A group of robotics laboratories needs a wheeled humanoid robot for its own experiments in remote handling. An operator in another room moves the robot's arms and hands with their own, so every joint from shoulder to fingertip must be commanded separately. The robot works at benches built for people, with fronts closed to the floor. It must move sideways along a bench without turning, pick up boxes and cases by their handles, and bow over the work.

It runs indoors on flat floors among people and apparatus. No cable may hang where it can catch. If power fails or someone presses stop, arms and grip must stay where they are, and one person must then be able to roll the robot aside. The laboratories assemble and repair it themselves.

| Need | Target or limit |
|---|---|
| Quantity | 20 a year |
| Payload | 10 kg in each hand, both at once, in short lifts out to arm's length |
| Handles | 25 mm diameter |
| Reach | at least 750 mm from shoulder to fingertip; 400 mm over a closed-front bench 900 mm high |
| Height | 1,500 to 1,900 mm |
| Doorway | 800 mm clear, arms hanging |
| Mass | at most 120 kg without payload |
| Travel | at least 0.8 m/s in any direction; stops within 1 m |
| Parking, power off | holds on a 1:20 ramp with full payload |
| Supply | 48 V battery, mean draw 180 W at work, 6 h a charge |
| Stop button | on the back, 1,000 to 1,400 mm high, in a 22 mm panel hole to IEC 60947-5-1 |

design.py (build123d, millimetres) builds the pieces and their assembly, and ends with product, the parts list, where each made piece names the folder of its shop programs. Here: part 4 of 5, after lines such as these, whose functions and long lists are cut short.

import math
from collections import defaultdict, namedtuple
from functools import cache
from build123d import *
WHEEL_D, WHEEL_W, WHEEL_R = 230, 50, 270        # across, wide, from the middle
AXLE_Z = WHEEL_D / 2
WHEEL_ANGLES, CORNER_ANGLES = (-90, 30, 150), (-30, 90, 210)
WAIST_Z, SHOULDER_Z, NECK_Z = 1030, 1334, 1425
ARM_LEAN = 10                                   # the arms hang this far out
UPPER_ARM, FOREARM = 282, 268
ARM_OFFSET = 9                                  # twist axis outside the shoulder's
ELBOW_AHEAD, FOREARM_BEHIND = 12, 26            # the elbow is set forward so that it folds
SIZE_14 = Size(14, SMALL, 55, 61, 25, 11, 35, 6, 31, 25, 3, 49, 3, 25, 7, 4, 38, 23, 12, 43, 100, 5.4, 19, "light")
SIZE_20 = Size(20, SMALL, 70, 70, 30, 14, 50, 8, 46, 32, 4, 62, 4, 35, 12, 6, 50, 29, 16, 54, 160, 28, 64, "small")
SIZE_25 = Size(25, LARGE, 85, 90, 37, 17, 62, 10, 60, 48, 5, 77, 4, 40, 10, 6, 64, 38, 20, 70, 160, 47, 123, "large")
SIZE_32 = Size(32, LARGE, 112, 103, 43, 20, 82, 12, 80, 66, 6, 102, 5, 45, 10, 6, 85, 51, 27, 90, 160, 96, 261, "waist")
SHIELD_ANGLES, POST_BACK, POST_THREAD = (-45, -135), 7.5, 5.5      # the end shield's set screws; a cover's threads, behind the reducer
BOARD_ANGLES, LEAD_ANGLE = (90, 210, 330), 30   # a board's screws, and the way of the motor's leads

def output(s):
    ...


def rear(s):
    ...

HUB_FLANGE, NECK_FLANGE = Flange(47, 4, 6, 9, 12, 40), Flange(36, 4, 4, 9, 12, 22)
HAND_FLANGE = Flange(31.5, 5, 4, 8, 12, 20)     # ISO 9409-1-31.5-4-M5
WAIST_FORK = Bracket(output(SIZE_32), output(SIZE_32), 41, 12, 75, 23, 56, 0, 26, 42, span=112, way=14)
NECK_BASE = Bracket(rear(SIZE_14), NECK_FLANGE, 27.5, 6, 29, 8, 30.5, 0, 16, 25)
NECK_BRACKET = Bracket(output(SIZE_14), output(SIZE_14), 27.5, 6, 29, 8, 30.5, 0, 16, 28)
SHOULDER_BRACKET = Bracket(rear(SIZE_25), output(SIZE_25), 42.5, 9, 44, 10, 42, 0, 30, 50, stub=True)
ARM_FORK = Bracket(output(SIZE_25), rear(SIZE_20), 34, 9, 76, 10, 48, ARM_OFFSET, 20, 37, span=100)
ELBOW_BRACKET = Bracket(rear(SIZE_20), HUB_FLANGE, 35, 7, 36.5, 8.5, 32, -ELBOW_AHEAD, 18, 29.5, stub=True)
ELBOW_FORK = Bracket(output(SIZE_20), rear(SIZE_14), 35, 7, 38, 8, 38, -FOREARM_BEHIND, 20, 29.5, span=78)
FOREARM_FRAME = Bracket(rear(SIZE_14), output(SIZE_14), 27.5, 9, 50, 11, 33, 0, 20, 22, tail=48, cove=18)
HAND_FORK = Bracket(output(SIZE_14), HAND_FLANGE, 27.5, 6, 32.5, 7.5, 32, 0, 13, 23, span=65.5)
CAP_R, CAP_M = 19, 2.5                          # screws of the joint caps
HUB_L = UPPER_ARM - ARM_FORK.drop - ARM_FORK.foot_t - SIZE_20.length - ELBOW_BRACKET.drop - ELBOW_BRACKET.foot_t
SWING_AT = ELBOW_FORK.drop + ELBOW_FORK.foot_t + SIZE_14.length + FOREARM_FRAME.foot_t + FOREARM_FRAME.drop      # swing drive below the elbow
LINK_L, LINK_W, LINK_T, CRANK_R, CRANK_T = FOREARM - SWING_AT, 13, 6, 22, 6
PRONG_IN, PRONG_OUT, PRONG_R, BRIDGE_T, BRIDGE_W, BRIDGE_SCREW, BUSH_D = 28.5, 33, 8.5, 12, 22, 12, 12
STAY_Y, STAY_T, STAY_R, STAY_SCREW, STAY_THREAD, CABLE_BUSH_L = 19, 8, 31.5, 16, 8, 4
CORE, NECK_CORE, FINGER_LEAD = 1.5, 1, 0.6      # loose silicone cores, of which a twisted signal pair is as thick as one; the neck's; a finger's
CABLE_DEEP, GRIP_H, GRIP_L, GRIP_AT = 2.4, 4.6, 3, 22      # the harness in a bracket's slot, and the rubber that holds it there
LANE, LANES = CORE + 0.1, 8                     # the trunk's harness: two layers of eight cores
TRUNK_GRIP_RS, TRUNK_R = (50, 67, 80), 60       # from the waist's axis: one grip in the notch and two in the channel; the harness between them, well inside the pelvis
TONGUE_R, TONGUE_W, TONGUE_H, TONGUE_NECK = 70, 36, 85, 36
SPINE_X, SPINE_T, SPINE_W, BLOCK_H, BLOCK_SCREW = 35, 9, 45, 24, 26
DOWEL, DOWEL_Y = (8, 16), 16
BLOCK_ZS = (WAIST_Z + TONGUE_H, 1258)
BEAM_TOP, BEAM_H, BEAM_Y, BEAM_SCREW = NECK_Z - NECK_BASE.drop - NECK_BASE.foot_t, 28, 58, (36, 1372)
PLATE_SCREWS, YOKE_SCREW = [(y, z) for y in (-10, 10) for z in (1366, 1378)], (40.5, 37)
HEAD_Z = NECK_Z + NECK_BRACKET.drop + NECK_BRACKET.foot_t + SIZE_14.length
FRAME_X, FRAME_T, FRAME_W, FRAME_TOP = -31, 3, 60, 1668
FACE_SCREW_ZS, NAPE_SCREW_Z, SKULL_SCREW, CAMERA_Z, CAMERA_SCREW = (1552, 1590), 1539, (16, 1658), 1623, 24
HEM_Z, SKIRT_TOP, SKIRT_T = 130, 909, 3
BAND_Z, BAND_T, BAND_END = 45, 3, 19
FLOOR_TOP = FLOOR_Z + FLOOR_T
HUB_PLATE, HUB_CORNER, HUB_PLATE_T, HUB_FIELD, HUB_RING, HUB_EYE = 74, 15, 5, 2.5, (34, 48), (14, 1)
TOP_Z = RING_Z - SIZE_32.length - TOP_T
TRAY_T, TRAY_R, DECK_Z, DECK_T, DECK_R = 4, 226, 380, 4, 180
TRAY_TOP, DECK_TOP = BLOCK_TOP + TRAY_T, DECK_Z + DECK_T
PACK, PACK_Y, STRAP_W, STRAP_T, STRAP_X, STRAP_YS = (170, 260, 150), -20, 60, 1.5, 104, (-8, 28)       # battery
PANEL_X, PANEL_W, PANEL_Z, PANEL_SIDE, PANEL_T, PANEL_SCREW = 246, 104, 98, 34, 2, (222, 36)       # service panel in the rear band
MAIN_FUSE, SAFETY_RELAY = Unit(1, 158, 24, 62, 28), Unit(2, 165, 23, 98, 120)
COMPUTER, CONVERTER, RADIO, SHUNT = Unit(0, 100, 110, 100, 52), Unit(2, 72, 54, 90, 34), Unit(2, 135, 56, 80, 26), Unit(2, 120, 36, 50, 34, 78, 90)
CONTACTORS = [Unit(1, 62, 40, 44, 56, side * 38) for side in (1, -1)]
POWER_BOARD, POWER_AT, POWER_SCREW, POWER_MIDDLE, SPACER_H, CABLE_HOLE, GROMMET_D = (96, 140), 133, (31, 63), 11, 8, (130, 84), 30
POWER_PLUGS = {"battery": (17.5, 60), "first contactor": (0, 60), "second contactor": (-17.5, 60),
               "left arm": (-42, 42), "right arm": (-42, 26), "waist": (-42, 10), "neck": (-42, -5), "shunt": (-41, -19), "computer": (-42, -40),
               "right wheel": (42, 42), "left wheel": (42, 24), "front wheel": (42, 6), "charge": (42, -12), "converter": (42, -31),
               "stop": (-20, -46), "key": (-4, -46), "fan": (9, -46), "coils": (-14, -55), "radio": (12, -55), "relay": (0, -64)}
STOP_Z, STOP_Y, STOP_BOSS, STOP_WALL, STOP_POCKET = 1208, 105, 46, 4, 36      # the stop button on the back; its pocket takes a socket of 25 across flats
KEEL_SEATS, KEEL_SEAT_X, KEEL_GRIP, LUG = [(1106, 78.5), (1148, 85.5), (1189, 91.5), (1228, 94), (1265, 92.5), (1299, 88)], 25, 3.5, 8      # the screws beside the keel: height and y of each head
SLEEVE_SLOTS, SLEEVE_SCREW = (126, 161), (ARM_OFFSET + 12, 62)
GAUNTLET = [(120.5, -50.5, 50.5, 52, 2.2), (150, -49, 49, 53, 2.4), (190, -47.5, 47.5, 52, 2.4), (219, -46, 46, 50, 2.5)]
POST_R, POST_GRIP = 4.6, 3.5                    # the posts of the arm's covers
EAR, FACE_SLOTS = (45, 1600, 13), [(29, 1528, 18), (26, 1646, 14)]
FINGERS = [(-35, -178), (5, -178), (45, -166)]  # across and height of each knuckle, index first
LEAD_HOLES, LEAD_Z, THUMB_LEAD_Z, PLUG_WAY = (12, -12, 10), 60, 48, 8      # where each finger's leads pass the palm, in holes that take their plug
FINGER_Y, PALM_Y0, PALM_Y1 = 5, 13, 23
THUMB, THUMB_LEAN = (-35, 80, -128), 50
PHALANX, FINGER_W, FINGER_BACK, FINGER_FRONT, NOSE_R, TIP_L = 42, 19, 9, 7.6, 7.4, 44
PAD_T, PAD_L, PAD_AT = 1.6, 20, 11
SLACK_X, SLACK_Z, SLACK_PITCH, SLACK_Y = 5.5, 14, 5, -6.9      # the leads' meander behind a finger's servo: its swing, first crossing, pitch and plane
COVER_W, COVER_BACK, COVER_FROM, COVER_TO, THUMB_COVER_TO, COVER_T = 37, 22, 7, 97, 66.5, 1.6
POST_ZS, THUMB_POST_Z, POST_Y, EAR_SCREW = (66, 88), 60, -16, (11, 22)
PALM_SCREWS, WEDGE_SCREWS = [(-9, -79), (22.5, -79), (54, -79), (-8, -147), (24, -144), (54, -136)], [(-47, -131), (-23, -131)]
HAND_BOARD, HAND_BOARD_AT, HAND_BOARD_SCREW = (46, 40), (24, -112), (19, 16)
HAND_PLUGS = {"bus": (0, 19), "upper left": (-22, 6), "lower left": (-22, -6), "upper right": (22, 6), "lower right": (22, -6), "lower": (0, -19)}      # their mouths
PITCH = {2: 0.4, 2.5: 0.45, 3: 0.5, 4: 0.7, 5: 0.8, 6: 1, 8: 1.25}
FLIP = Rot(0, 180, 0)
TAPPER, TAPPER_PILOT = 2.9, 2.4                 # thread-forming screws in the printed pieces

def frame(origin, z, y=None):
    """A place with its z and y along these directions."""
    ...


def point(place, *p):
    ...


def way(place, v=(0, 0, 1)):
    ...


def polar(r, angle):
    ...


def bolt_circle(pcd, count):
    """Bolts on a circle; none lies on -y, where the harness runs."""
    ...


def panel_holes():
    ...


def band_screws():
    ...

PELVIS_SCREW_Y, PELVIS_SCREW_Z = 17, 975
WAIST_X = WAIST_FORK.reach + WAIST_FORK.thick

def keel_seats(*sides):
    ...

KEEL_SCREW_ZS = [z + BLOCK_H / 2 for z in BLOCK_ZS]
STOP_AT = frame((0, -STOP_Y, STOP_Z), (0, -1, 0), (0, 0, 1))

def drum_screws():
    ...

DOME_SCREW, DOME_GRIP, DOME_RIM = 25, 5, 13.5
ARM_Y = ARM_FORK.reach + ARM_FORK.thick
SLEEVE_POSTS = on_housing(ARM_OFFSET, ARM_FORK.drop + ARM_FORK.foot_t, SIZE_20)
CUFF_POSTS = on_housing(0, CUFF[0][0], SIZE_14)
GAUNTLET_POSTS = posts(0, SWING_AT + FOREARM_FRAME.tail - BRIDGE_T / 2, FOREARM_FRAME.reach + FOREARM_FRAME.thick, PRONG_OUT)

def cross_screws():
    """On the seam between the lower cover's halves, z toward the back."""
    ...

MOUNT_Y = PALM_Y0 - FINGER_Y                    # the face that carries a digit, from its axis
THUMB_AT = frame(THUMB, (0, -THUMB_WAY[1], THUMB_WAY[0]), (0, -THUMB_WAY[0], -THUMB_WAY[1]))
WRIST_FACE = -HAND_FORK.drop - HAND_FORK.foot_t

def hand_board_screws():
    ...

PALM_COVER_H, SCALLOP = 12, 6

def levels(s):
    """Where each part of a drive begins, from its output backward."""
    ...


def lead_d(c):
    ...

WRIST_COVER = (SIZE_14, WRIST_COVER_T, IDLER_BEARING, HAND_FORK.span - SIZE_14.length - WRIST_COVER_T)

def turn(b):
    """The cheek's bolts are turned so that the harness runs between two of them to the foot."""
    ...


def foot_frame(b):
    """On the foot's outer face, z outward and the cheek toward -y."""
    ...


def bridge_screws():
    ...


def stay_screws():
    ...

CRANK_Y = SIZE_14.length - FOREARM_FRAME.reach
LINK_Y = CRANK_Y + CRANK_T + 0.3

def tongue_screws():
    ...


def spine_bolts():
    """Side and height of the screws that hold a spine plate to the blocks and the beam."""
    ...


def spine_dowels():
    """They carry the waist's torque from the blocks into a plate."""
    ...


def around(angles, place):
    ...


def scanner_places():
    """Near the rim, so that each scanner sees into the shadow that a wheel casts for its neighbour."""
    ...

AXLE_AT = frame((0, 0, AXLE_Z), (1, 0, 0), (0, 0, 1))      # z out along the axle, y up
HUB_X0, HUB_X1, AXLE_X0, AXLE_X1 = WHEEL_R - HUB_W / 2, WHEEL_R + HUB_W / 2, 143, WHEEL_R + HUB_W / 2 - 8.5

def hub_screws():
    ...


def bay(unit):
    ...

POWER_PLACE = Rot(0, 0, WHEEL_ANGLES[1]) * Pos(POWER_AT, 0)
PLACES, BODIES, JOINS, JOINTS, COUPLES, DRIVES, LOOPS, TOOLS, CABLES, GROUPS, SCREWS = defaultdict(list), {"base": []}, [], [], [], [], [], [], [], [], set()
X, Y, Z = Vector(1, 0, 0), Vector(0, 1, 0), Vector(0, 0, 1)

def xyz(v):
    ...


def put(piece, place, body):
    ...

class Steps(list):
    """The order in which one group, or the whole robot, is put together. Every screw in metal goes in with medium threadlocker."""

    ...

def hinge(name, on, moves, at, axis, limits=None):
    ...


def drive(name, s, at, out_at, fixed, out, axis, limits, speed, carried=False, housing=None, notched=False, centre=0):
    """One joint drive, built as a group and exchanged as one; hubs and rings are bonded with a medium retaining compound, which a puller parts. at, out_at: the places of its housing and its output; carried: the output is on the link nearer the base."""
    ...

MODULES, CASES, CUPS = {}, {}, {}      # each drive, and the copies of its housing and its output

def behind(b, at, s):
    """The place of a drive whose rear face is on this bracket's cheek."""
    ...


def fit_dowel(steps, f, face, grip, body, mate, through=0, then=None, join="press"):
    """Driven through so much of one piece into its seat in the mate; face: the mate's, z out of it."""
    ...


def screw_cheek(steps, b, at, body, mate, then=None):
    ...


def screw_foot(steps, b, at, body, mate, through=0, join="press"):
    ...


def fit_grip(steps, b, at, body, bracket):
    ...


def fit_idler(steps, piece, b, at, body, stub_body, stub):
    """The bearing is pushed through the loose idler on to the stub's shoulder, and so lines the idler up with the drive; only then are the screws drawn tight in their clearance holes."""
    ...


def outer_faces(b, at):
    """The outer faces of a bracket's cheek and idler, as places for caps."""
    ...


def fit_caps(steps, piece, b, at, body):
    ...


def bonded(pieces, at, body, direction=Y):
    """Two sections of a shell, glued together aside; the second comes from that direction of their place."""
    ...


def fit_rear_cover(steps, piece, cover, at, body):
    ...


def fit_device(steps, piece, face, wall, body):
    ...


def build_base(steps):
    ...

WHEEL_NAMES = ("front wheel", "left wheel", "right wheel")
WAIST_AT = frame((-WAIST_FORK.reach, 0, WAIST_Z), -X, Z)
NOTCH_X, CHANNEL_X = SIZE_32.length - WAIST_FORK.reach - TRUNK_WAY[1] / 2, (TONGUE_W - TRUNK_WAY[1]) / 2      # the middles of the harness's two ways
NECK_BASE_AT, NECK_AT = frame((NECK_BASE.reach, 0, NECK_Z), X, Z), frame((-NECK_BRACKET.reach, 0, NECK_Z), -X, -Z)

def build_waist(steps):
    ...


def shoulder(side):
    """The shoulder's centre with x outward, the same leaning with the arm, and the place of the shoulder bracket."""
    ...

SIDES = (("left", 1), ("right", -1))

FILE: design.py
def build_spine(steps):
    steps.add(put("Spine block", Pos(0, 0, BLOCK_ZS[0]), "trunk"), Z, 20)
    steps.screw("Cap", 6, [Pos(x, y, BLOCK_ZS[0] + BLOCK_H) for x, y in tongue_screws()], "trunk", BLOCK_H, 13)
    for name, side in SIDES:
        s, out = SIZE_25, shoulder(side)[2] * foot_frame(SHOULDER_BRACKET) * FLIP
        unit = drive(f"{name} shoulder pitch", s, out, out, "trunk", f"{name} shoulder", -X, (-45, 135), 60)
        plate = frame((side * SPINE_X, 0, SHOULDER_Z), X * side, Z)
        unit.add(put("Spine plate", plate, "trunk"), -X * side, 20)
        fit_dowel(unit, rear(s), plate * Pos(0, 0, SPINE_T) * Rot(0, 0, 90) * FLIP, SPINE_T, "trunk", CASES[f"{name} shoulder pitch"])
        unit.screw("Cap", 4, [plate * Rot(0, 0, 90) * p * Pos(0, 0, 4.2) * FLIP for p in bolt_circle(s.ring_pcd, 6)], "trunk", SPINE_T - 4.2, rear(s).depth, blind=True)
        steps.add(unit.group(f"{name} spine"), X * side, 30)
        if side > 0:
            steps.add([put("Spine block", Pos(0, 0, BLOCK_ZS[1]), "trunk"), put("Shoulder beam", Pos(0, 0, BEAM_TOP), "trunk")], -X, 30)
        for p, block in zip(spine_dowels(), ("Spine block-1", "Spine block-2") * 2):
            steps.add(put("Dowel", plate * p * Pos(0, 0, -DOWEL[1] / 2), "trunk"), X * side, 25, "press", block)
        steps.screw("Cap", 6, [plate * Pos(y, z - SHOULDER_Z, SPINE_T) for y, z in spine_bolts()], "trunk", SPINE_T, 13)
    for face in around((-90, 90), Pos()):
        steps.add(put("Collar plate", face, "trunk"), way(face, X), 20)
        steps.screw("Button", 3, [face * frame((BEAM_Y + 2, y, z), X) for y, z in PLATE_SCREWS], "trunk", 2, 7)


def build_neck(steps):
    s, out = SIZE_14, NECK_AT * foot_frame(NECK_BRACKET) * FLIP
    base = steps.add(put("Neck base", NECK_BASE_AT, "trunk"), Z, 30)
    screw_foot(steps, NECK_BASE, NECK_BASE_AT, "trunk", "Shoulder beam-1")
    fit_grip(steps, NECK_BASE, NECK_BASE_AT, "trunk", base)
    steps.add(drive("neck pitch", s, behind(NECK_BASE, NECK_BASE_AT, s), NECK_AT, "trunk", "neck", X, (-35, 35), 90, centre=-NECK_BASE.reach).group("neck pitch drive"), -X, 70)
    screw_cheek(steps, NECK_BASE, NECK_BASE_AT, "trunk", CASES["neck pitch"])
    unit = drive("neck yaw", s, out, out, "head", "neck", Z, (-160, 160), 90, carried=True)
    fit_grip(unit, NECK_BRACKET, NECK_AT, "neck", unit.add(put("Neck bracket", NECK_AT, "neck"), -Z, 20))
    screw_foot(unit, NECK_BRACKET, NECK_AT, "neck", CUPS["neck yaw"])
    steps.add(unit.group("neck"), -X, 70)
    screw_cheek(steps, NECK_BRACKET, NECK_AT, "neck", CUPS["neck pitch"])
    fit_caps(steps, "Small cap", NECK_BASE, NECK_BASE_AT, "trunk")
    fit_caps(steps, "Small cap", NECK_BRACKET, NECK_AT, "neck")


def build_head(steps):
    back = lambda y, z, out=0: frame((FRAME_X - FRAME_T - out, y, z), -X, Z)
    steps.add(put("Head frame", Pos(0, 0, HEAD_Z), "head"), Z, 20)
    steps.screw("Cap", 3, [Pos(0, 0, HEAD_Z + FRAME_T) * p for p in bolt_circle(SIZE_14.ring_pcd, 4)], "head", FRAME_T, 7)
    steps.add(put("Stereo camera", back(0, CAMERA_Z), "head"), -X, 20)
    steps.screw("Cap", 3, [back(y, CAMERA_Z, 3) for y in (-CAMERA_SCREW, CAMERA_SCREW)], "head", 3, 4)
    front = Steps()
    face = front.add(put("Face shell", Pos(), "head"))
    for side in (-1, 1):
        front.add(put("Microphone", frame((EAR[0], side * 65, EAR[1]), Y * side), "head"), Y * side, 20, "glue", face)
    steps.add(front.group("face"), X, 80)
    steps.screw("Tapping", TAPPER, [back(0, z) for z in FACE_SCREW_ZS], "head", FRAME_T, 12)
    steps.add(put("Nape shell", Pos(), "head"), -X, 60)
    steps.screw("Cap", 3, [back(0, NAPE_SCREW_Z, 3)], "head", 3, 4)
    helmet = Steps()
    surround = helmet.add(put("Visor surround", Pos(), "head"))
    helmet.add(put("Visor", Pos(), "head"), X, 110, "glue", surround)
    helmet.add(put("Skull cap", Pos(), "head"), Z, 70, "glue", surround)
    steps.add(helmet.group("helmet"), -X, 100)
    steps.screw("Cap", 3, [back(y, SKULL_SCREW[1], 3) for y in (-SKULL_SCREW[0], SKULL_SCREW[0])], "head", 3, 4)


DIGITS = ("index", "middle", "outer", "thumb")

def digit_places(side):
    return [Pos(side * x, FINGER_Y, z) for x, z in FINGERS] + [Pos(side * THUMB[0] - THUMB[0], 0, 0) * THUMB_AT]


def build_digit(steps, name, at, hand, thumb):
    unit, parent, out, back = Steps(), hand, way(at, -Z), way(at, -Y)
    for k in range(3):
        joint, place, piece = f"{name} {k + 1}", at * Pos(0, 0, -k * PHALANX), "Finger servo" if k else "Knuckle servo"
        servo = [put(piece, place, parent), put(piece + " output", place, joint)]
        unit.add(servo, *((out, 30, "glue", link) if k else ()))
        link = unit.add(put("Finger link" if k < 2 else "Fingertip", place, joint), out, 20)
        unit.add(put("Drive pin", place, joint), way(at, X), 22, "glue", link)
        unit.add(put("Finger pad", place * Pos(0, 0, -PAD_AT), joint), out, 40, "glue", link)
        hinge(joint, parent, joint, place.position, way(at, X), (0, 90))
        DRIVES.append({"joint": joint, "by": servo, "rated": 0.8 if k else 1, "peak": 1.6 if k else 2, "speed": 45 if k else 90})
        parent = joint
    steps.add(unit.group(name), back, 40)
    steps.screw("Tapping", TAPPER, [at * frame((x, MOUNT_Y - 3, EAR_SCREW[1]), -Y) for x in (-EAR_SCREW[0], EAR_SCREW[0])], hand, 3, 8)
    steps.add(put("Thumb cover" if thumb else "Finger cover", at, hand), back, 35)
    steps.screw("Tapping", TAPPER, [at * frame((0, 3 - COVER_BACK, z), -Y) for z in ([THUMB_POST_Z] if thumb else POST_ZS)], hand, 3, 8)


def build_hand(name, side, at, fork_at):
    steps, hand, places = Steps(), f"{name} hand", digit_places(side)
    palm = steps.add(put(f"Palm {name}", at, hand))
    for p in bolt_circle(HAND_FLANGE.pcd, HAND_FLANGE.count):
        steps.add(put("Insert", at * p * Pos(0, 0, WRIST_FACE), hand), Z, 12, "glue", palm)
    steps.add(put("Hand board", at * frame((side * HAND_BOARD_AT[0], PALM_Y1, HAND_BOARD_AT[1]), Y, Z), hand), Y, 15)
    steps.screw("Tapping", TAPPER, [at * frame((side * x, PALM_Y1 + 1.6, z), Y) for x, z in hand_board_screws()], hand, 1.6, 9)
    mount = Steps()
    mount.add(put("Thumb mount", at * Pos(side * THUMB[0] - THUMB[0], 0, 0), hand))
    build_digit(mount, f"{name} thumb", at * places[3], hand, True)
    steps.add(mount.group(f"{name} thumb mount"), Y, 30)
    steps.screw("Tapping", TAPPER, [at * frame((side * x, PALM_Y0 + 4, z), -Y) for x, z in WEDGE_SCREWS], hand, 6, 9)
    for digit, place in zip(DIGITS[:3], places):
        build_digit(steps, f"{name} {digit}", at * place, hand, False)
    fit_grip(steps, HAND_FORK, fork_at, hand, steps.add(put("Hand fork", fork_at, hand), Z, 20))
    screw_foot(steps, HAND_FORK, fork_at, hand, palm, join="glue")
    TOOLS.append({"on": palm, "at": xyz(point(at, side * 15, PALM_Y1 + PALM_COVER_H, -125)), "payload_kg": 10})
    return steps.group(hand)


Arm = namedtuple("Arm", "leaning bracket fork elbow_bracket elbow_fork forearm frame wrist barrel")


def arm_places(side):
    _, leaning, bracket = shoulder(side)
    elbow = Pos(point(leaning, ARM_OFFSET, 0, -UPPER_ARM) - Y * ELBOW_AHEAD) * Rot(0, -side * ARM_LEAN, 0)
    forearm = elbow * Pos(0, FOREARM_BEHIND, 0)
    wrist = Pos(point(forearm, 0, 0, -FOREARM))      # the hand hangs plumb
    return Arm(leaning, bracket, leaning * frame((0, -ARM_FORK.reach, 0), -Y, Z), elbow * frame((ELBOW_BRACKET.reach, 0, 0), X, -Z), elbow * frame((-ELBOW_FORK.reach, 0, 0), -X, Z),
               forearm, forearm * frame((0, -FOREARM_FRAME.reach, -SWING_AT), -Y, -Z), wrist, wrist * frame((-HAND_FORK.reach, 0, 0), -X, Z))


def build_arm(steps, name, side):
    a = arm_places(side)
    top, upper, elbow, cuff, forearm, wrist = (f"{name} {link}" for link in ("shoulder", "upper arm", "elbow", "cuff", "forearm", "wrist"))
    down, outward = way(a.leaning, -Z), X * side
    # shoulder
    b, unit = SHOULDER_BRACKET, Steps()
    foot = a.bracket * foot_frame(b)
    stub = unit.add(put("Shoulder bracket", a.bracket, top))
    fit_grip(unit, b, a.bracket, top, stub)
    unit.add(put("Shoulder drum", foot, top), -outward, 25)
    unit.screw("Tapping", TAPPER, [foot * p * Pos(0, 0, -b.foot_t) * FLIP for p in drum_screws()], top, b.foot_t, 10)
    steps.add(unit.group(top), outward, 30)
    screw_foot(steps, b, a.bracket, top, CUPS[f"{name} shoulder pitch"])
    roll = drive(f"{name} shoulder roll", SIZE_25, behind(b, a.bracket, SIZE_25), a.fork * turn(ARM_FORK), top, upper, -Y * side, (-40, 140), 60, centre=-ARM_FORK.reach)
    steps.add(roll.group(f"{name} roll drive"), -way(a.bracket), 100)
    screw_cheek(steps, b, a.bracket, top, CASES[f"{name} shoulder roll"])
    # upper arm
    b, hub = ARM_FORK, a.elbow_bracket * foot_frame(ELBOW_BRACKET) * Pos(0, 0, HUB_L) * FLIP
    unit = drive(f"{name} arm twist", SIZE_20, a.fork * foot_frame(b) * Pos(0, 0, SIZE_20.length), hub, upper, elbow, down, (-160, 160), 60, housing="Arm housing")
    fit_grip(unit, b, a.fork, upper, unit.add(put("Arm fork", a.fork, upper), -down, 20))
    screw_foot(unit, b, a.fork, upper, CASES[f"{name} arm twist"])
    twist_hub = unit.add(put("Twist hub", hub, elbow), down, 20)
    fit_dowel(unit, output(SIZE_20), hub, HUB_L, elbow, CUPS[f"{name} arm twist"])
    unit.screw("Cap", 4, [hub * p * Pos(0, 0, 9) for p in bolt_circle(SIZE_20.out_pcd, 6)], elbow, 9, output(SIZE_20).depth)
    steps.add(unit.group(upper), way(a.fork), 110)
    screw_cheek(steps, b, a.fork, upper, CUPS[f"{name} shoulder roll"])
    fit_idler(steps, "Arm idler", b, a.fork, upper, top, stub)
    # elbow
    b = ELBOW_BRACKET
    stub = steps.add(put("Elbow bracket", a.elbow_bracket, elbow), down, 20)
    screw_foot(steps, b, a.elbow_bracket, elbow, twist_hub)
    fit_grip(steps, b, a.elbow_bracket, elbow, stub)
    bend = drive(f"{name} elbow", SIZE_20, behind(b, a.elbow_bracket, SIZE_20), a.elbow_fork * turn(ELBOW_FORK), elbow, cuff, -way(a.elbow_bracket), (0, 140), 60, centre=-ELBOW_FORK.reach)
    steps.add(bend.group(f"{name} elbow drive"), -way(a.elbow_bracket), 75)
    screw_cheek(steps, b, a.elbow_bracket, elbow, CASES[f"{name} elbow"], -Y * 200)
    b, twist = ELBOW_FORK, a.frame * foot_frame(FOREARM_FRAME) * FLIP
    unit = drive(f"{name} forearm twist", SIZE_14, a.elbow_fork * foot_frame(b) * Pos(0, 0, SIZE_14.length), twist, cuff, forearm, down, (-160, 160), 90, housing="Forearm housing")
    fit_grip(unit, b, a.elbow_fork, cuff, unit.add(put("Elbow fork", a.elbow_fork, cuff), -down, 20))
    screw_foot(unit, b, a.elbow_fork, cuff, CASES[f"{name} forearm twist"])
    steps.add(unit.group(cuff), way(a.elbow_fork), 85)
    screw_cheek(steps, b, a.elbow_fork, cuff, CUPS[f"{name} elbow"])
    fit_idler(steps, "Elbow idler", b, a.elbow_fork, cuff, elbow, stub)
    fit_caps(steps, "Elbow cap", b, a.elbow_fork, cuff)
    # forearm: a crank and a link swing the wrist's barrel
    b, crank, link = FOREARM_FRAME, f"{name} wrist crank", f"{name} wrist link"
    fit_grip(steps, b, a.frame, forearm, steps.add(put("Forearm frame", a.frame, forearm), down, 30))
    screw_foot(steps, b, a.frame, forearm, CUPS[f"{name} forearm twist"])
    centre, unit = a.forearm * Pos(0, 0, -FOREARM), Steps()
    fork = unit.add(put("Wrist fork", centre, forearm))
    for face in (-1, 1):
        unit.add(put("Wrist bush", centre * frame((0, face * PRONG_IN, 0), Y * face), forearm), -Y * face, 10, "press", fork)
    unit.add(put("Wrist stay", centre * frame((0, STAY_Y, LINK_L), Y, Z), forearm), -down, 20)
    unit.screw("Cap", 4, [centre * p for p in stay_screws()], forearm, BRIDGE_T, STAY_THREAD, blind=True)
    steps.add(unit.group(f"{name} wrist fork"), Y, 80)
    steps.screw("Countersunk", 4, [a.frame * p * Pos(0, 0, b.thick) for p in bridge_screws()], forearm, b.thick, 10, blind=True)
    crank_at = frame(point(a.forearm, 0, CRANK_Y, -SWING_AT), Y, -Z)
    limits = (-45 - side * ARM_LEAN, 45 - side * ARM_LEAN)
    unit = drive(f"{name} wrist swing", SIZE_14, behind(b, a.frame, SIZE_14), crank_at, forearm, crank, Y, limits, 90)
    bench = Steps()      # the crank lies on the press's anvil, so that no force goes through the reducer's bearing
    lever = bench.add(put("Wrist crank", crank_at, crank))
    bench.add(put("Cable bush", crank_at * Pos(0, 0, CRANK_T - CABLE_BUSH_L), crank), Y, 10, "press", lever)
    pin, eye = point(crank_at, CRANK_R, 0, CRANK_T), point(a.wrist, CRANK_R, SIZE_14.d / 2, 0)
    bench.add(put("Wrist link", Plane(point(crank_at, CRANK_R, 0, LINK_Y - CRANK_Y), down, Y).location, link), Y, 15)
    bench.add(put("Link pin", frame(pin, Y), crank), Y, 15, "press", lever)
    unit.add(bench.group(crank), Y, 15)
    fit_dowel(unit, output(SIZE_14), crank_at, CRANK_T, crank, CUPS[f"{name} wrist swing"])
    unit.screw("Countersunk", 3, [crank_at * p * Pos(0, 0, CRANK_T) for p in bolt_circle(SIZE_14.out_pcd, 4)], crank, CRANK_T, output(SIZE_14).depth)
    steps.add(unit.group(f"{name} swing drive"), Y, 80)
    screw_cheek(steps, b, a.frame, forearm, CASES[f"{name} wrist swing"])
    # wrist
    unit = drive(f"{name} wrist bend", SIZE_14, a.barrel, a.barrel, wrist, f"{name} hand", X, (-45, 45), 90, housing="Wrist housing", notched=True, centre=-HAND_FORK.reach)
    barrel = CASES[f"{name} wrist bend"]
    steps.add(unit.group(wrist), down, 50)
    for face in (-1, 1):
        steps.add(put("Trunnion", a.wrist * frame((0, face * SIZE_14.d / 2, 0), Y * face), wrist), Y * face, 20, "press", barrel)
    steps.add(put("Link pin", frame(eye, Y), wrist), Y, 22, "press", barrel)
    stub = fit_rear_cover(steps, "Wrist cover", WRIST_COVER, a.barrel, wrist)      # once the swing drive's lead is plugged in
    hinge(f"{name} wrist cross", forearm, wrist, a.wrist.position, Y, limits)
    hinge(link, crank, link, pin + Y * (LINK_T / 2), Y)
    for joint in JOINTS:      # the arm crosses the chest once it is raised forward, and the hand turns once it is clear of the skirt
        if joint["name"] == f"{name} shoulder roll":
            joint["after"] = {f"{name} shoulder pitch": 90}
        elif joint["name"] in (f"{name} arm twist", f"{name} forearm twist", f"{name} wrist swing"):
            joint["after"] = {f"{name} shoulder roll": 30}
    LOOPS.append({"between": [link, wrist], "at": xyz(eye + Y * (LINK_T / 2)), "axis": xyz(Y)})
    steps.append({"put": [build_hand(name, side, a.wrist, a.barrel)], "path": [[-3, 0, 0], [0, 0, -70]]})
    screw_cheek(steps, HAND_FORK, a.barrel, f"{name} hand", CUPS[f"{name} wrist bend"])
    fit_idler(steps, "Hand idler", HAND_FORK, a.barrel, f"{name} hand", wrist, stub)
    fit_caps(steps, "Small cap", HAND_FORK, a.barrel, f"{name} hand")
    steps.add(put(f"Palm cover {name}", a.wrist, f"{name} hand"), Y, 20)      # last, over the hand board's plugs
    steps.screw("Tapping", TAPPER, [a.wrist * frame((side * x, PALM_Y1 + 3, z), Y) for x, z in PALM_SCREWS], f"{name} hand", 3, 9)


def fit_arm_covers(steps, name, side):
    """Each is in a front and a rear half, which come off the finished arm."""
    a, upper, cuff, forearm = arm_places(side), f"{name} upper arm", f"{name} cuff", f"{name} forearm"
    for half, out in (("A", -Y), ("B", Y)):
        steps.add(bonded((f"Arm shell {half}", f"Arm taper {half}"), a.leaning, upper, -Z).group(f"{name} sleeve {half}"), way(a.leaning, out), 80)
        steps.add(put(f"Forearm cuff {half}", a.forearm, cuff), out, 70)
        steps.add(put(f"Forearm shell {half}", a.forearm, forearm), out, 70)
    steps.screw("Cap", 3, [a.leaning * frame((SLEEVE_SCREW[0], face * (ARM_Y + 2.5), -SLEEVE_SCREW[1]), Y * face) for face in (-1, 1)], upper, 2.5, 6, 8)
    for at, places, body in ((a.leaning, SLEEVE_POSTS, upper), (a.forearm, CUFF_POSTS, cuff), (a.forearm, GAUNTLET_POSTS, forearm)):
        steps.screw("Cap", 3, [at * p * Pos(0, 0, POST_GRIP) for p in places], body, POST_GRIP, POST_THREAD, 25, blind=True)
    steps.screw("Tapping", TAPPER, [a.forearm * p * Pos(0, 0, 3) for p in cross_screws()], forearm, 3, 8, 35)
    for face in outer_faces(ARM_FORK, a.fork):
        steps.add(put("Shoulder dome", face, upper), way(face), 25)
        steps.add(put("Shoulder cap", face, upper), way(face), 20)
        steps.screw("Button", CAP_M, [face * Pos(x, 0, DOME_GRIP) for x in (-DOME_SCREW, DOME_SCREW)], upper, DOME_GRIP, 5.5, 14)


def fit_skirt(steps):
    for piece, angle in zip(("Skirt panel front", "Skirt panel left", "Skirt panel right"), WHEEL_ANGLES):
        at = Rot(0, 0, angle)
        steps.add(put(piece, at, "base"), way(at, X), 120)
        steps.screw("Button", 4, [at * p for p in panel_holes()], "base", SKIRT_T, 9)
    for angle in CORNER_ANGLES:
        at = Rot(0, 0, angle)
        steps.add(put("Rear band" if angle == 90 else "Band", at, "base"), way(at, X), 100)
        steps.screw("Button", 4, [at * p for p in band_screws()], "base", BAND_T, 9)
    for name, angle in zip(WHEEL_NAMES, WHEEL_ANGLES):
        at = Rot(0, 0, angle) * AXLE_AT
        out, along = way(at), lambda x: at * Pos(0, 0, x)
        steps.add([put("Omni hub", along(WHEEL_R), name), put("Omni rollers", along(WHEEL_R), name)], out, 60)
        steps.add(put("Axle washer", along(HUB_X1 - 8), name), out, 15)
        steps.screw("Countersunk", 8, [along(HUB_X1 - 1.5)], name, 7, 16)
        steps.add(put("Hub plate", along(HUB_X1), name), out, 15)
        steps.screw("Countersunk", 6, [along(HUB_X1 + HUB_PLATE_T) * p for p in hub_screws()], name, HUB_PLATE_T, 12, blind=True)


def fit_trunk_shells(steps):
    for (name, _), at in zip(SIDES, around((0, 180), Pos())):
        steps.add(bonded(("Pelvis shell A", "Pelvis shell B"), at, "pelvis").group(f"{name} hip"), way(at, X), 90)
        steps.screw("Cap", 3, [at * frame((WAIST_X + 3, y, PELVIS_SCREW_Z), X) for y in (-PELVIS_SCREW_Y, PELVIS_SCREW_Y)], "pelvis", 3, 8, 14)
    for name, at in zip(("chest", "back"), around((0, 180), Pos())):
        cover = Steps()
        cover.add(put("Keel" if name == "chest" else "Back keel", at, "trunk"))
        if name == "back":
            fit_device(cover, "Stop button", at * STOP_AT, STOP_WALL, "trunk")
        cover.add(put("Chest shell A", at, "trunk"), way(at, X), 30)
        cover.add(put("Chest shell B", at, "trunk"), way(at, -X), 30)
        cover.screw("Tapping", TAPPER, [at * p for p in keel_seats(-1, 1)], "trunk", KEEL_GRIP, LUG)
        steps.add(cover.group(name), way(at, -Y), 110)
        steps.screw("Cap", 4, [at * frame((0, -TONGUE_NECK - 4, z), -Y) for z in KEEL_SCREW_ZS], "trunk", 4, 10, 70)
    for (name, _), at in zip(SIDES, around((0, 180), Pos())):
        steps.add(bonded(("Yoke A", "Yoke B"), at, "trunk").group(f"{name} yoke"), Z, 120)
        steps.screw("Cap", 3, [at * Pos(YOKE_SCREW[0], y, BEAM_TOP + 4) for y in (-YOKE_SCREW[1], YOKE_SCREW[1])], "trunk", 4, 7, 30)


@cache
def build():
    steps = Steps()
    build_base(steps)
    build_waist(steps)
    fit_skirt(steps)
    build_spine(steps)
    build_neck(steps)
    for name, side in SIDES:
        build_arm(steps, name, side)
    fit_trunk_shells(steps)
    for name, side in SIDES:
        fit_arm_covers(steps, name, side)
    build_head(steps)
    lay_harness()
    return GROUPS + list(steps)


# ================================================================ harness
def cable(d, corners, finish="black rubber", bend=3.1):
    """A cable along (body, point) corners, each rounded to so many diameters."""
    ways = [(b - a).normalized() for (_, a), (_, b) in zip(corners, corners[1:])]
    through = [[corners[0][0], xyz(corners[0][1]), xyz(ways[0])]]
    for (body, p), u, v in zip(corners[1:], ways, ways[1:]):
        cut = bend * d * math.tan(math.radians(u.get_angle(v)) / 2)
        through += [[body, xyz(p - u * cut), xyz(u)], [body, xyz(p + v * cut), xyz(v)]] if cut > 0.1 else [[body, xyz(p), xyz(v)]]
    CABLES.append({"d": d, "finish": finish, "through": through + [[corners[-1][0], xyz(corners[-1][1]), xyz(ways[-1])]]})


def on(body, place, *points):
    return [(body, point(place, *p)) for p in points]


def aside(corners, by, along=Y):
    return [(body, p + along * by) for body, p in corners]


def board_back(s):
    return levels(s).board - s.core.board_t


def inlet(name, *approach):
    """To a drive's outer plug; unless another approach is given, from the slot in the bracket behind it."""
    s, at, fixed, _ = MODULES[name]
    return on(fixed, at, *([(0, y, board_back(s) - z) for y, z in approach] or [(0, 1.3 - s.bay / 2, -s.length - 1.3)]), (0, -s.core.plug_in, board_back(s) - 1.3))


def outlet(name):
    """From a large drive's inner plug, or a small one's soldered lead, to the mouth of its wire tube."""
    s, at, fixed, _ = MODULES[name]
    return on(fixed, at, (0, s.core.plug_out, board_back(s) - 1.5), (0, 0, board_back(s) - 2.6))


def along_bracket(b, at, body, deep=0):
    """From the cheek to the foot, in the bracket's slot; deep: a second layer, under the grip."""
    z = 1.3 + deep / 2 if b.cheek.spigot else b.thick - CABLE_DEEP - deep
    y = 1.3 - b.drop - b.foot_t + deep / 2 if b.foot.spigot > HUB_FLANGE.spigot else -b.drop - CABLE_DEEP - deep
    return on(body, at, *[(0, 0, z)] * (not b.cheek.spigot), (b.offset, y, z), *[(b.offset, y, -b.reach)] * (b.foot.spigot <= HUB_FLANGE.spigot))


def from_plug(name, rise, dx=0):
    x, y = POWER_PLUGS[name]
    return on("base", POWER_PLACE, (x + dx, y, DECK_TOP + SPACER_H + 8), (x + dx, y, DECK_TOP + rise))


def in_bay(k, *points):
    return on("base", Rot(0, 0, WHEEL_ANGLES[k]), *points)


def onto(unit, x, y, rise, floor=DECK_TOP):
    return on("base", bay(unit), (x, y, floor + rise), (x, y, floor + unit.height))


def downstairs(k, side, rise, dx=0, dy=0, low=142):
    """Through a hole of the deck, and beside a leg through the tray's notch."""
    x, y = CABLE_HOLE[0] + dx, side * CABLE_HOLE[1] + dy
    return in_bay(k, (x, y, DECK_TOP + rise), (x, y, 260)) + on("base", Rot(0, 0, WHEEL_ANGLES[k] + 60 * side), *[(150 + dx, dy / 2 - side * 32, z) for z in (205, low)])


def wire_base():
    base = lambda *points: on("base", Pos(), *points)
    pack_back, panel_back = PACK_Y + PACK[1] / 2, PANEL_X - 32
    hole = lambda dy, *zs: in_bay(1, *[(CABLE_HOLE[0] - 6, CABLE_HOLE[1] + dy, z) for z in zs])
    lead = onto(MAIN_FUSE, 0, -20, 60, TRAY_TOP)      # the pack's plus lead goes to its fuse first
    cable(5, base((PACK[0] / 2, lead[0][1].Y, TRAY_TOP + 60)) + lead, "red rubber")
    cable(5, onto(MAIN_FUSE, 0, 20, 90, TRAY_TOP)[::-1] + hole(-5, 320, DECK_TOP + 50) + from_plug("battery", 50, -3.6)[::-1], "red rubber")
    cable(5, base((hole(2, 0)[0][1].X, pack_back, 300)) + hole(2, 300, DECK_TOP + 60) + from_plug("battery", 60, 3.6)[::-1])
    for name, side, rise, contactor in zip(("first", "second"), (1, -1), (92, 78), CONTACTORS):      # each has its own socket, and the board puts them in series
        for pole in (-1, 1):
            cable(5, from_plug(f"{name} contactor", rise + 3 * pole, pole * 3.6) + onto(contactor, 8, -pole * 12, rise + 3 * pole), "red rubber")
        cable(2.5, from_plug("coils", 68 + side * 2, side * 5) + onto(contactor, -10, 0, 68 + side * 2))
    cable(4, from_plug("shunt", 116) + in_bay(1, (10, -12, DECK_TOP + 116)) + in_bay(2, (80, 50, DECK_TOP + 100)) + onto(SHUNT, 0, 0, 85), "red rubber")
    hole_2 = (CABLE_HOLE[0] + 6, -CABLE_HOLE[1])
    cable(5, from_plug("relay", 118) + in_bay(1, (40, 20, DECK_TOP + 118)) + in_bay(2, (90, -45, DECK_TOP + 100), (*hole_2, DECK_TOP + 60), (*hole_2, DECK_Z - 40)) + onto(SAFETY_RELAY, 0, -20, 150, TRAY_TOP), "yellow rubber")
    for side, finish in ((-1, "red rubber"), (1, "black rubber")):
        cable(1.3, from_plug("fan", 65 + side, side * 1.25) + base((side * 1.25, 0, DECK_TOP + 65 + side), (side * 1.25, 0, DECK_TOP + 25)), finish)
    cable(4, from_plug("converter", 62) + in_bay(1, (110, -12, DECK_TOP + 100), (20, -6, DECK_TOP + 100)) + onto(CONVERTER, -12, -40, 100))
    cable(3, from_plug("radio", 92) + in_bay(1, (10, 0, DECK_TOP + 92)) + onto(RADIO, 0, -20, 92))
    cable(5, from_plug("computer", 108) + in_bay(1, (35, -22, DECK_TOP + 108)) + onto(COMPUTER, -45, 45, 108))
    cable(4, onto(COMPUTER, -45, -45, 78)[::-1] + in_bay(2, (40, 22, DECK_TOP + 78)) + onto(RADIO, 0, 20, 78), "blue rubber")
    scanner = lambda k: on("base", scanner_places()[k - 1], (0, 0, FLOOR_TOP + 55), (0, 0, FLOOR_TOP + 20))
    for k, start, dx, dy in ((0, onto(COMPUTER, 30, -45, 75)[::-1], 0, -9), (1, onto(COMPUTER, 30, 45, 75)[::-1] + in_bay(0, (125, 95, DECK_TOP + 75)), 0, -8),
                             (2, onto(COMPUTER, -35, -45, 68)[::-1] + in_bay(2, (60, 10, DECK_TOP + 68)), -5, 0)):
        cable(4, start + downstairs(k, -1, 68, dx, dy) + scanner(k), "blue rubber")
    motor = lambda k, side: in_bay(k, (75, side * 55, AXLE_Z), (75, side * 30, AXLE_Z))
    cable(5, from_plug("front wheel", 45) + downstairs(1, -1, 45, -6) + base((90, -25, 142)) + motor(0, 1))
    cable(5, from_plug("left wheel", 55) + downstairs(1, -1, 55, 6, low=AXLE_Z) + motor(1, -1))
    cable(5, from_plug("right wheel", 45) + downstairs(1, 1, 45, 6, -6) + base((25, 95, 142)) + motor(2, -1))
    for name, x, dx, dy, rise in (("charge", -PANEL_SIDE, 8, 4, 70), ("key", PANEL_SIDE, 2, 8, 76)):
        cable(3, from_plug(name, rise) + downstairs(1, 1, rise, dx, dy, 140) + base((32 - dy, 195, PANEL_Z + 25), (x, 198, PANEL_Z), (x, panel_back, PANEL_Z)))


def through_the_waist():
    """The middle of the trunk's harness: up the column, through the waist's two drives, out by the notch, along the housing, and up the tongue's channel and the spine block's slot."""
    behind_board = -WAIST_FORK.reach - board_back(SIZE_32) + 4.5
    up = [(behind_board, 0), (behind_board, 31), (NOTCH_X, 41), (NOTCH_X, TRUNK_R), (CHANNEL_X, TRUNK_R), (CHANNEL_X, 130)]
    return on("base", Pos(), (0, 0, 640), (0, 0, TOP_Z)) + along_bracket(WAIST_FORK, WAIST_AT, "pelvis", 2.5)[::-1] + on("trunk", Pos(0, 0, WAIST_Z), *[(x, 0, z) for x, z in up])


def trunk_lane(layer, lane):
    """One core's way in that harness; the layers are counted toward +x in the column, and the lanes along y."""
    corners = through_the_waist()
    rights = [Y.cross((b - a).normalized()) for (_, a), (_, b) in zip(corners, corners[1:])]
    mitres = [rights[0], *((u + v) / (1 + u.dot(v)) for u, v in zip(rights, rights[1:])), rights[-1]]
    return aside([(body, p + mitre * (layer - 0.5) * LANE) for (body, p), mitre in zip(corners, mitres)], (lane - (LANES - 1) / 2) * LANE)


def from_pole(name, k, count):
    """One of so many cores that leave a socket of the power board."""
    return aside(from_plug(name, 125), (k - (count - 1) / 2) * LANE)


def up_the_spine(x, y):
    return on("trunk", Pos(x, y), (0, 0, 1230), (0, 0, 1295))


BUS_CORES = ("red rubber", "yellow rubber", "black rubber")      # 48 V, the CAN pair, ground


def wire_trunk():
    yaw_in, pitch_in = inlet("waist yaw", (-25.8, 30), (-25.8, 1.3)), outlet("waist pitch")[:1]
    for k, finish in enumerate(BUS_CORES):
        cable(CORE, from_pole("waist", k, 5) + aside(on("base", Pos(), (0, -20, 640)) + yaw_in, (k - 1) * LANE, X), finish)
    for k, finish in enumerate(("red rubber", "black rubber")):      # the pitch drive's own pair lies in a third layer, and ends at its board
        cable(CORE, from_pole("waist", 3 + k, 5) + trunk_lane(2, 2.5 + k)[:6] + aside(pitch_in, (k - 1) * LANE), finish)
    cable(CORE, aside(outlet("waist yaw"), 1.5 * LANE, X)[:1] + aside(outlet("waist yaw")[1:], 1, Vector(1.5 * LANE, LANE)) + trunk_lane(2, 4.5)[2:6] + aside(pitch_in, LANE), "yellow rubber")      # its CAN pair goes on from the yaw drive's board
    for k in range(2):      # a pair for each channel
        cable(CORE, from_pole("stop", k, 2) + trunk_lane(1, 6 + k) + on("trunk", Pos((1 - 2 * k) * LANE, 0, STOP_Z), (10, 20, -10), (0, 50, 0), (0, STOP_Y - 32, 0)), "yellow rubber")
    neck = along_bracket(NECK_BASE, NECK_BASE_AT, "trunk")[::-1]
    bracket = along_bracket(NECK_BRACKET, NECK_AT, "neck")
    for k, finish in enumerate(BUS_CORES):
        y = (k - 1) * NECK_CORE - CORE / 2
        cable(NECK_CORE, from_pole("neck", k, 3) + trunk_lane(0, 5 + k) + up_the_spine(0, y) + aside(neck + inlet("neck pitch"), y), finish)
        cable(NECK_CORE, aside(outlet("neck pitch") + bracket + outlet("neck yaw")[::-1], y), finish)
    behind_drive, y = on("trunk", MODULES["neck pitch"][1], (0, 0, -SIZE_14.length - 1.3)), 1.5 * NECK_CORE
    head = on("head", Pos(), (0, 0, HEAD_Z + 7), (-10, 10, HEAD_Z + 19), (-10, 10, CAMERA_Z - 15), (-18, -y, CAMERA_Z), (FRAME_X - FRAME_T, -y, CAMERA_Z))
    cable(CORE, onto(COMPUTER, -25, 45, 125)[::-1] + in_bay(0, (30, 20, 570)) + trunk_lane(1, 5) + up_the_spine(0, y) + aside(neck + behind_drive + bracket + head, y), "blue rubber")
    for side in (-1, 1):
        for dz, finish in ((-0.6, "black rubber"), (0.6, "red rubber")):
            cable(FINGER_LEAD, on("head", Pos(0, 0, dz), (EAR[0], side * 56, EAR[1]), (EAR[0], side * 40, EAR[1]), (-15, side * 4, CAMERA_Z), (FRAME_X - FRAME_T, side * 4, CAMERA_Z)), finish)


def cores(first, rest, across):
    """48 V, ground and the CAN pair, side by side: from a drive's board through its tube, then along the rest, across which they lie."""
    at_board = way(MODULES[first][1], X)
    at_board *= -1 if at_board.dot(across) < -0.1 else 1
    for d, finish in zip((-CORE, 0, CORE), BUS_CORES):
        cable(CORE, aside(outlet(first), d, at_board) + aside(rest, d, across), finish)

def wire_arm(name, side):
    a, joint = arm_places(side), lambda j: f"{name} {j}"
    trunk = lambda k, x, y: from_pole(joint("arm"), k, 5) + trunk_lane(side > 0, k) + up_the_spine(side * x, y)
    for k, finish in enumerate(BUS_CORES):
        cable(CORE, trunk(k, 14, (k - 1) * LANE) + aside(inlet(joint("shoulder pitch"), (-25.8, 36), (-25.8, 1.3)), (k - 1) * LANE), finish)
    roll, back = MODULES[joint("shoulder roll")][1], board_back(SIZE_25) - 3.6
    for k, d, finish in ((3, -CORE / 2, "red rubber"), (4, CORE / 2, "black rubber")):      # the lower arm's own pair passes both shoulder boards
        past = along_bracket(SHOULDER_BRACKET, a.bracket, joint("shoulder"), 3.8)[::-1] + on(joint("shoulder"), roll, (0, -30, -SIZE_25.length - 3.2), (0, -16, back), (0, 0, back))
        down = along_bracket(ARM_FORK, a.fork, joint("upper arm"), 3.8) + inlet(joint("arm twist"))
        cable(CORE, trunk(k, 11, d) + on("trunk", Pos(), (side * 11, d, SHOULDER_Z - CABLE_DEEP)) + aside(past, d, way(a.bracket, X)) + aside(down, d, way(a.fork, X)), finish)
    for first, b, at, body, second in (("shoulder pitch", SHOULDER_BRACKET, a.bracket, "shoulder", "shoulder roll"), ("shoulder roll", ARM_FORK, a.fork, "upper arm", "arm twist"),
                                       ("arm twist", ELBOW_BRACKET, a.elbow_bracket, "elbow", "elbow"), ("elbow", ELBOW_FORK, a.elbow_fork, "cuff", "forearm twist"),
                                       ("forearm twist", FOREARM_FRAME, a.frame, "forearm", "wrist swing")):
        cores(joint(first), along_bracket(b, at, joint(body))[::-1 if b.cheek.spigot else 1] + inlet(joint(second)), way(at, X))
    over, x = STAY_R + 5, SIZE_14.d / 2 + 7      # over the stay, and down in a loop that gives the slack for the swing
    loop = on(joint("forearm"), a.forearm * Pos(0, 0, -SWING_AT), (0, LINK_Y + 2.5, 0), (0, LINK_Y + 2.5, over), (0, 8, over), (x, -4, 18), (x, -26, -14), (BRIDGE_W + 5, 0, -42), (BRIDGE_W + 5, 0, SWING_AT - GAUNTLET[-1][0] - 3))
    hand, board, top, across = joint("hand"), lambda x, z: (side * HAND_BOARD_AT[0] + x, PALM_Y1 + 2.8, HAND_BOARD_AT[1] + z), PALM_Y1 + 2.8, way(a.forearm, X)
    for d, finish in zip((-CORE, 0, CORE), BUS_CORES):      # side by side; in the loop they turn a quarter, to lie flat in the barrel's notch
        cable(CORE, aside(outlet(joint("wrist swing")) + loop[:2], d, across) + aside(loop[2:-1], d, across + Y) + aside(loop[-1:] + inlet(joint("wrist bend"), (-33, 1.7)), d), finish)
        palm = on(hand, a.wrist * Pos(d, 0, 0), (0, 0, WRIST_FACE - 22), (0, top, WRIST_FACE - 22 - top + side * d), board(0, 25.5 + side * d), board(0, HAND_PLUGS["bus"][1]))
        cable(CORE, aside(outlet(joint("wrist bend")) + along_bracket(HAND_FORK, a.barrel, hand), d) + palm, finish)
    places, edge, pitch = digit_places(side), HAND_PLUGS["upper left"][0], HAND_PLUGS["upper left"][1]
    ends = [[(side * (FINGERS[0][0] + LEAD_HOLES[0]), PALM_Y1 + 1.4, FINGERS[0][1] + LEAD_Z + 1), (side * -10, PALM_Y1 + 1.4, -117), board(side * (edge - 8), pitch), board(side * edge, pitch)],
            [(side * (FINGERS[1][0] + LEAD_HOLES[1]), top, FINGERS[1][1] + LEAD_Z), (side * -8, top, -138), board(0, -26), board(0, HAND_PLUGS["lower"][1])],
            [(side * (FINGERS[2][0] + LEAD_HOLES[2]), top, FINGERS[2][1] + LEAD_Z), board(-side * edge, pitch)],
            [point(places[3], side * 12, MOUNT_Y + 21.2, THUMB_LEAD_Z), (side * -10, PALM_Y1 + 1.4, -119.4), board(side * edge, -pitch)]]
    for digit, place, lead, end in zip(DIGITS, places, (*LEAD_HOLES, 12), ends):
        x, z, at = side * lead, THUMB_LEAD_Z if digit == "thumb" else LEAD_Z, a.wrist * place
        for d, finish in ((-FINGER_LEAD, "red rubber"), (0, "yellow rubber"), (FINGER_LEAD, "black rubber")):      # 12 V, bus and ground
            motor = [(math.copysign(7.5, x), 0, z + d), (x, 0, z + d)] if digit == "thumb" else [(math.copysign(5, x) + d, 0, 56), (math.copysign(5, x) + d, 0, z + d), (x, 3, z + d)]
            cable(FINGER_LEAD, on(hand, at, *motor) + on(hand, a.wrist * Pos(d * (digit == "middle"), 0, d), *end), finish)
            for k, (parent, link) in enumerate(((hand, joint(f"{digit} 1")), (joint(f"{digit} 1"), joint(f"{digit} 2")))):
                knuckle = at * Pos(0, 0, -k * PHALANX)
                cable(FINGER_LEAD, on(parent, knuckle, (d, -6, 9), (d, -7.1, 6)) + on(link, knuckle, (d, -7, -6), *meander(d), (d, SLACK_Y, -28.5), (d, -6, -31)), finish)


def meander(d):
    """A finger lead's slack, so far beside the middle one. Pulled straight it gives 17 mm; curling 90 degrees round the servo's nose takes 11."""
    xs = (0, SLACK_X, -SLACK_X, 0)
    return [(x + d, SLACK_Y, -SLACK_Z - k * SLACK_PITCH + math.copysign(1, b - a) * d) for k, (a, b) in enumerate(zip(xs, xs[1:])) for x in (a, b)]


def lay_harness():
    for s, at, fixed, _ in MODULES.values():      # each drive's own leads, from stator and brake to the board
        z, c = levels(s), s.core
        for d, angle, start, finish in ((lead_d(c), LEAD_ANGLE, z.stator - s.stator_l, "red rubber"), (1.2, 180 - LEAD_ANGLE, z.brake - c.brake, "yellow rubber")):
            cable(d, on(fixed, at, *[(*polar(c.board_pcd / 2, angle), height) for height in (start, z.board)]), finish)
    wire_base()
    wire_trunk()
    for name, side in SIDES:
        wire_arm(name, side)


# ================================================================ pieces
BLUE, YELLOW, SILVER, BLACK = "#0b4fb8 paint", "#f4b80c paint", "#c9ccd1 paint", "black paint"
ALUMINIUM, HARD_ALUMINIUM, BRIGHT, ANODISED_BLUE = "aluminium 6061-T6", "aluminium 7075-T6", "aluminium", "#0b4fb8 anodised aluminium"


def made(names, material, finish, **more):
    return {name: {"folder": name.lower().replace(" ", "_"), "material": material, "finish": finish, **more} for name in names.split(", ")}


def bought(name, what, material, grams, finish=None, **more):
    return {name: {"bought": what, "material": material, "finish": finish or material, "grams": grams, **more}}


def threads(places, m, depth, male=False, pitch=None):
    return [{"male": male, "d": m, "pitch": pitch or PITCH[m], "from": xyz(p.position), "to": xyz(point(p, 0, 0, -depth))} for p in places]
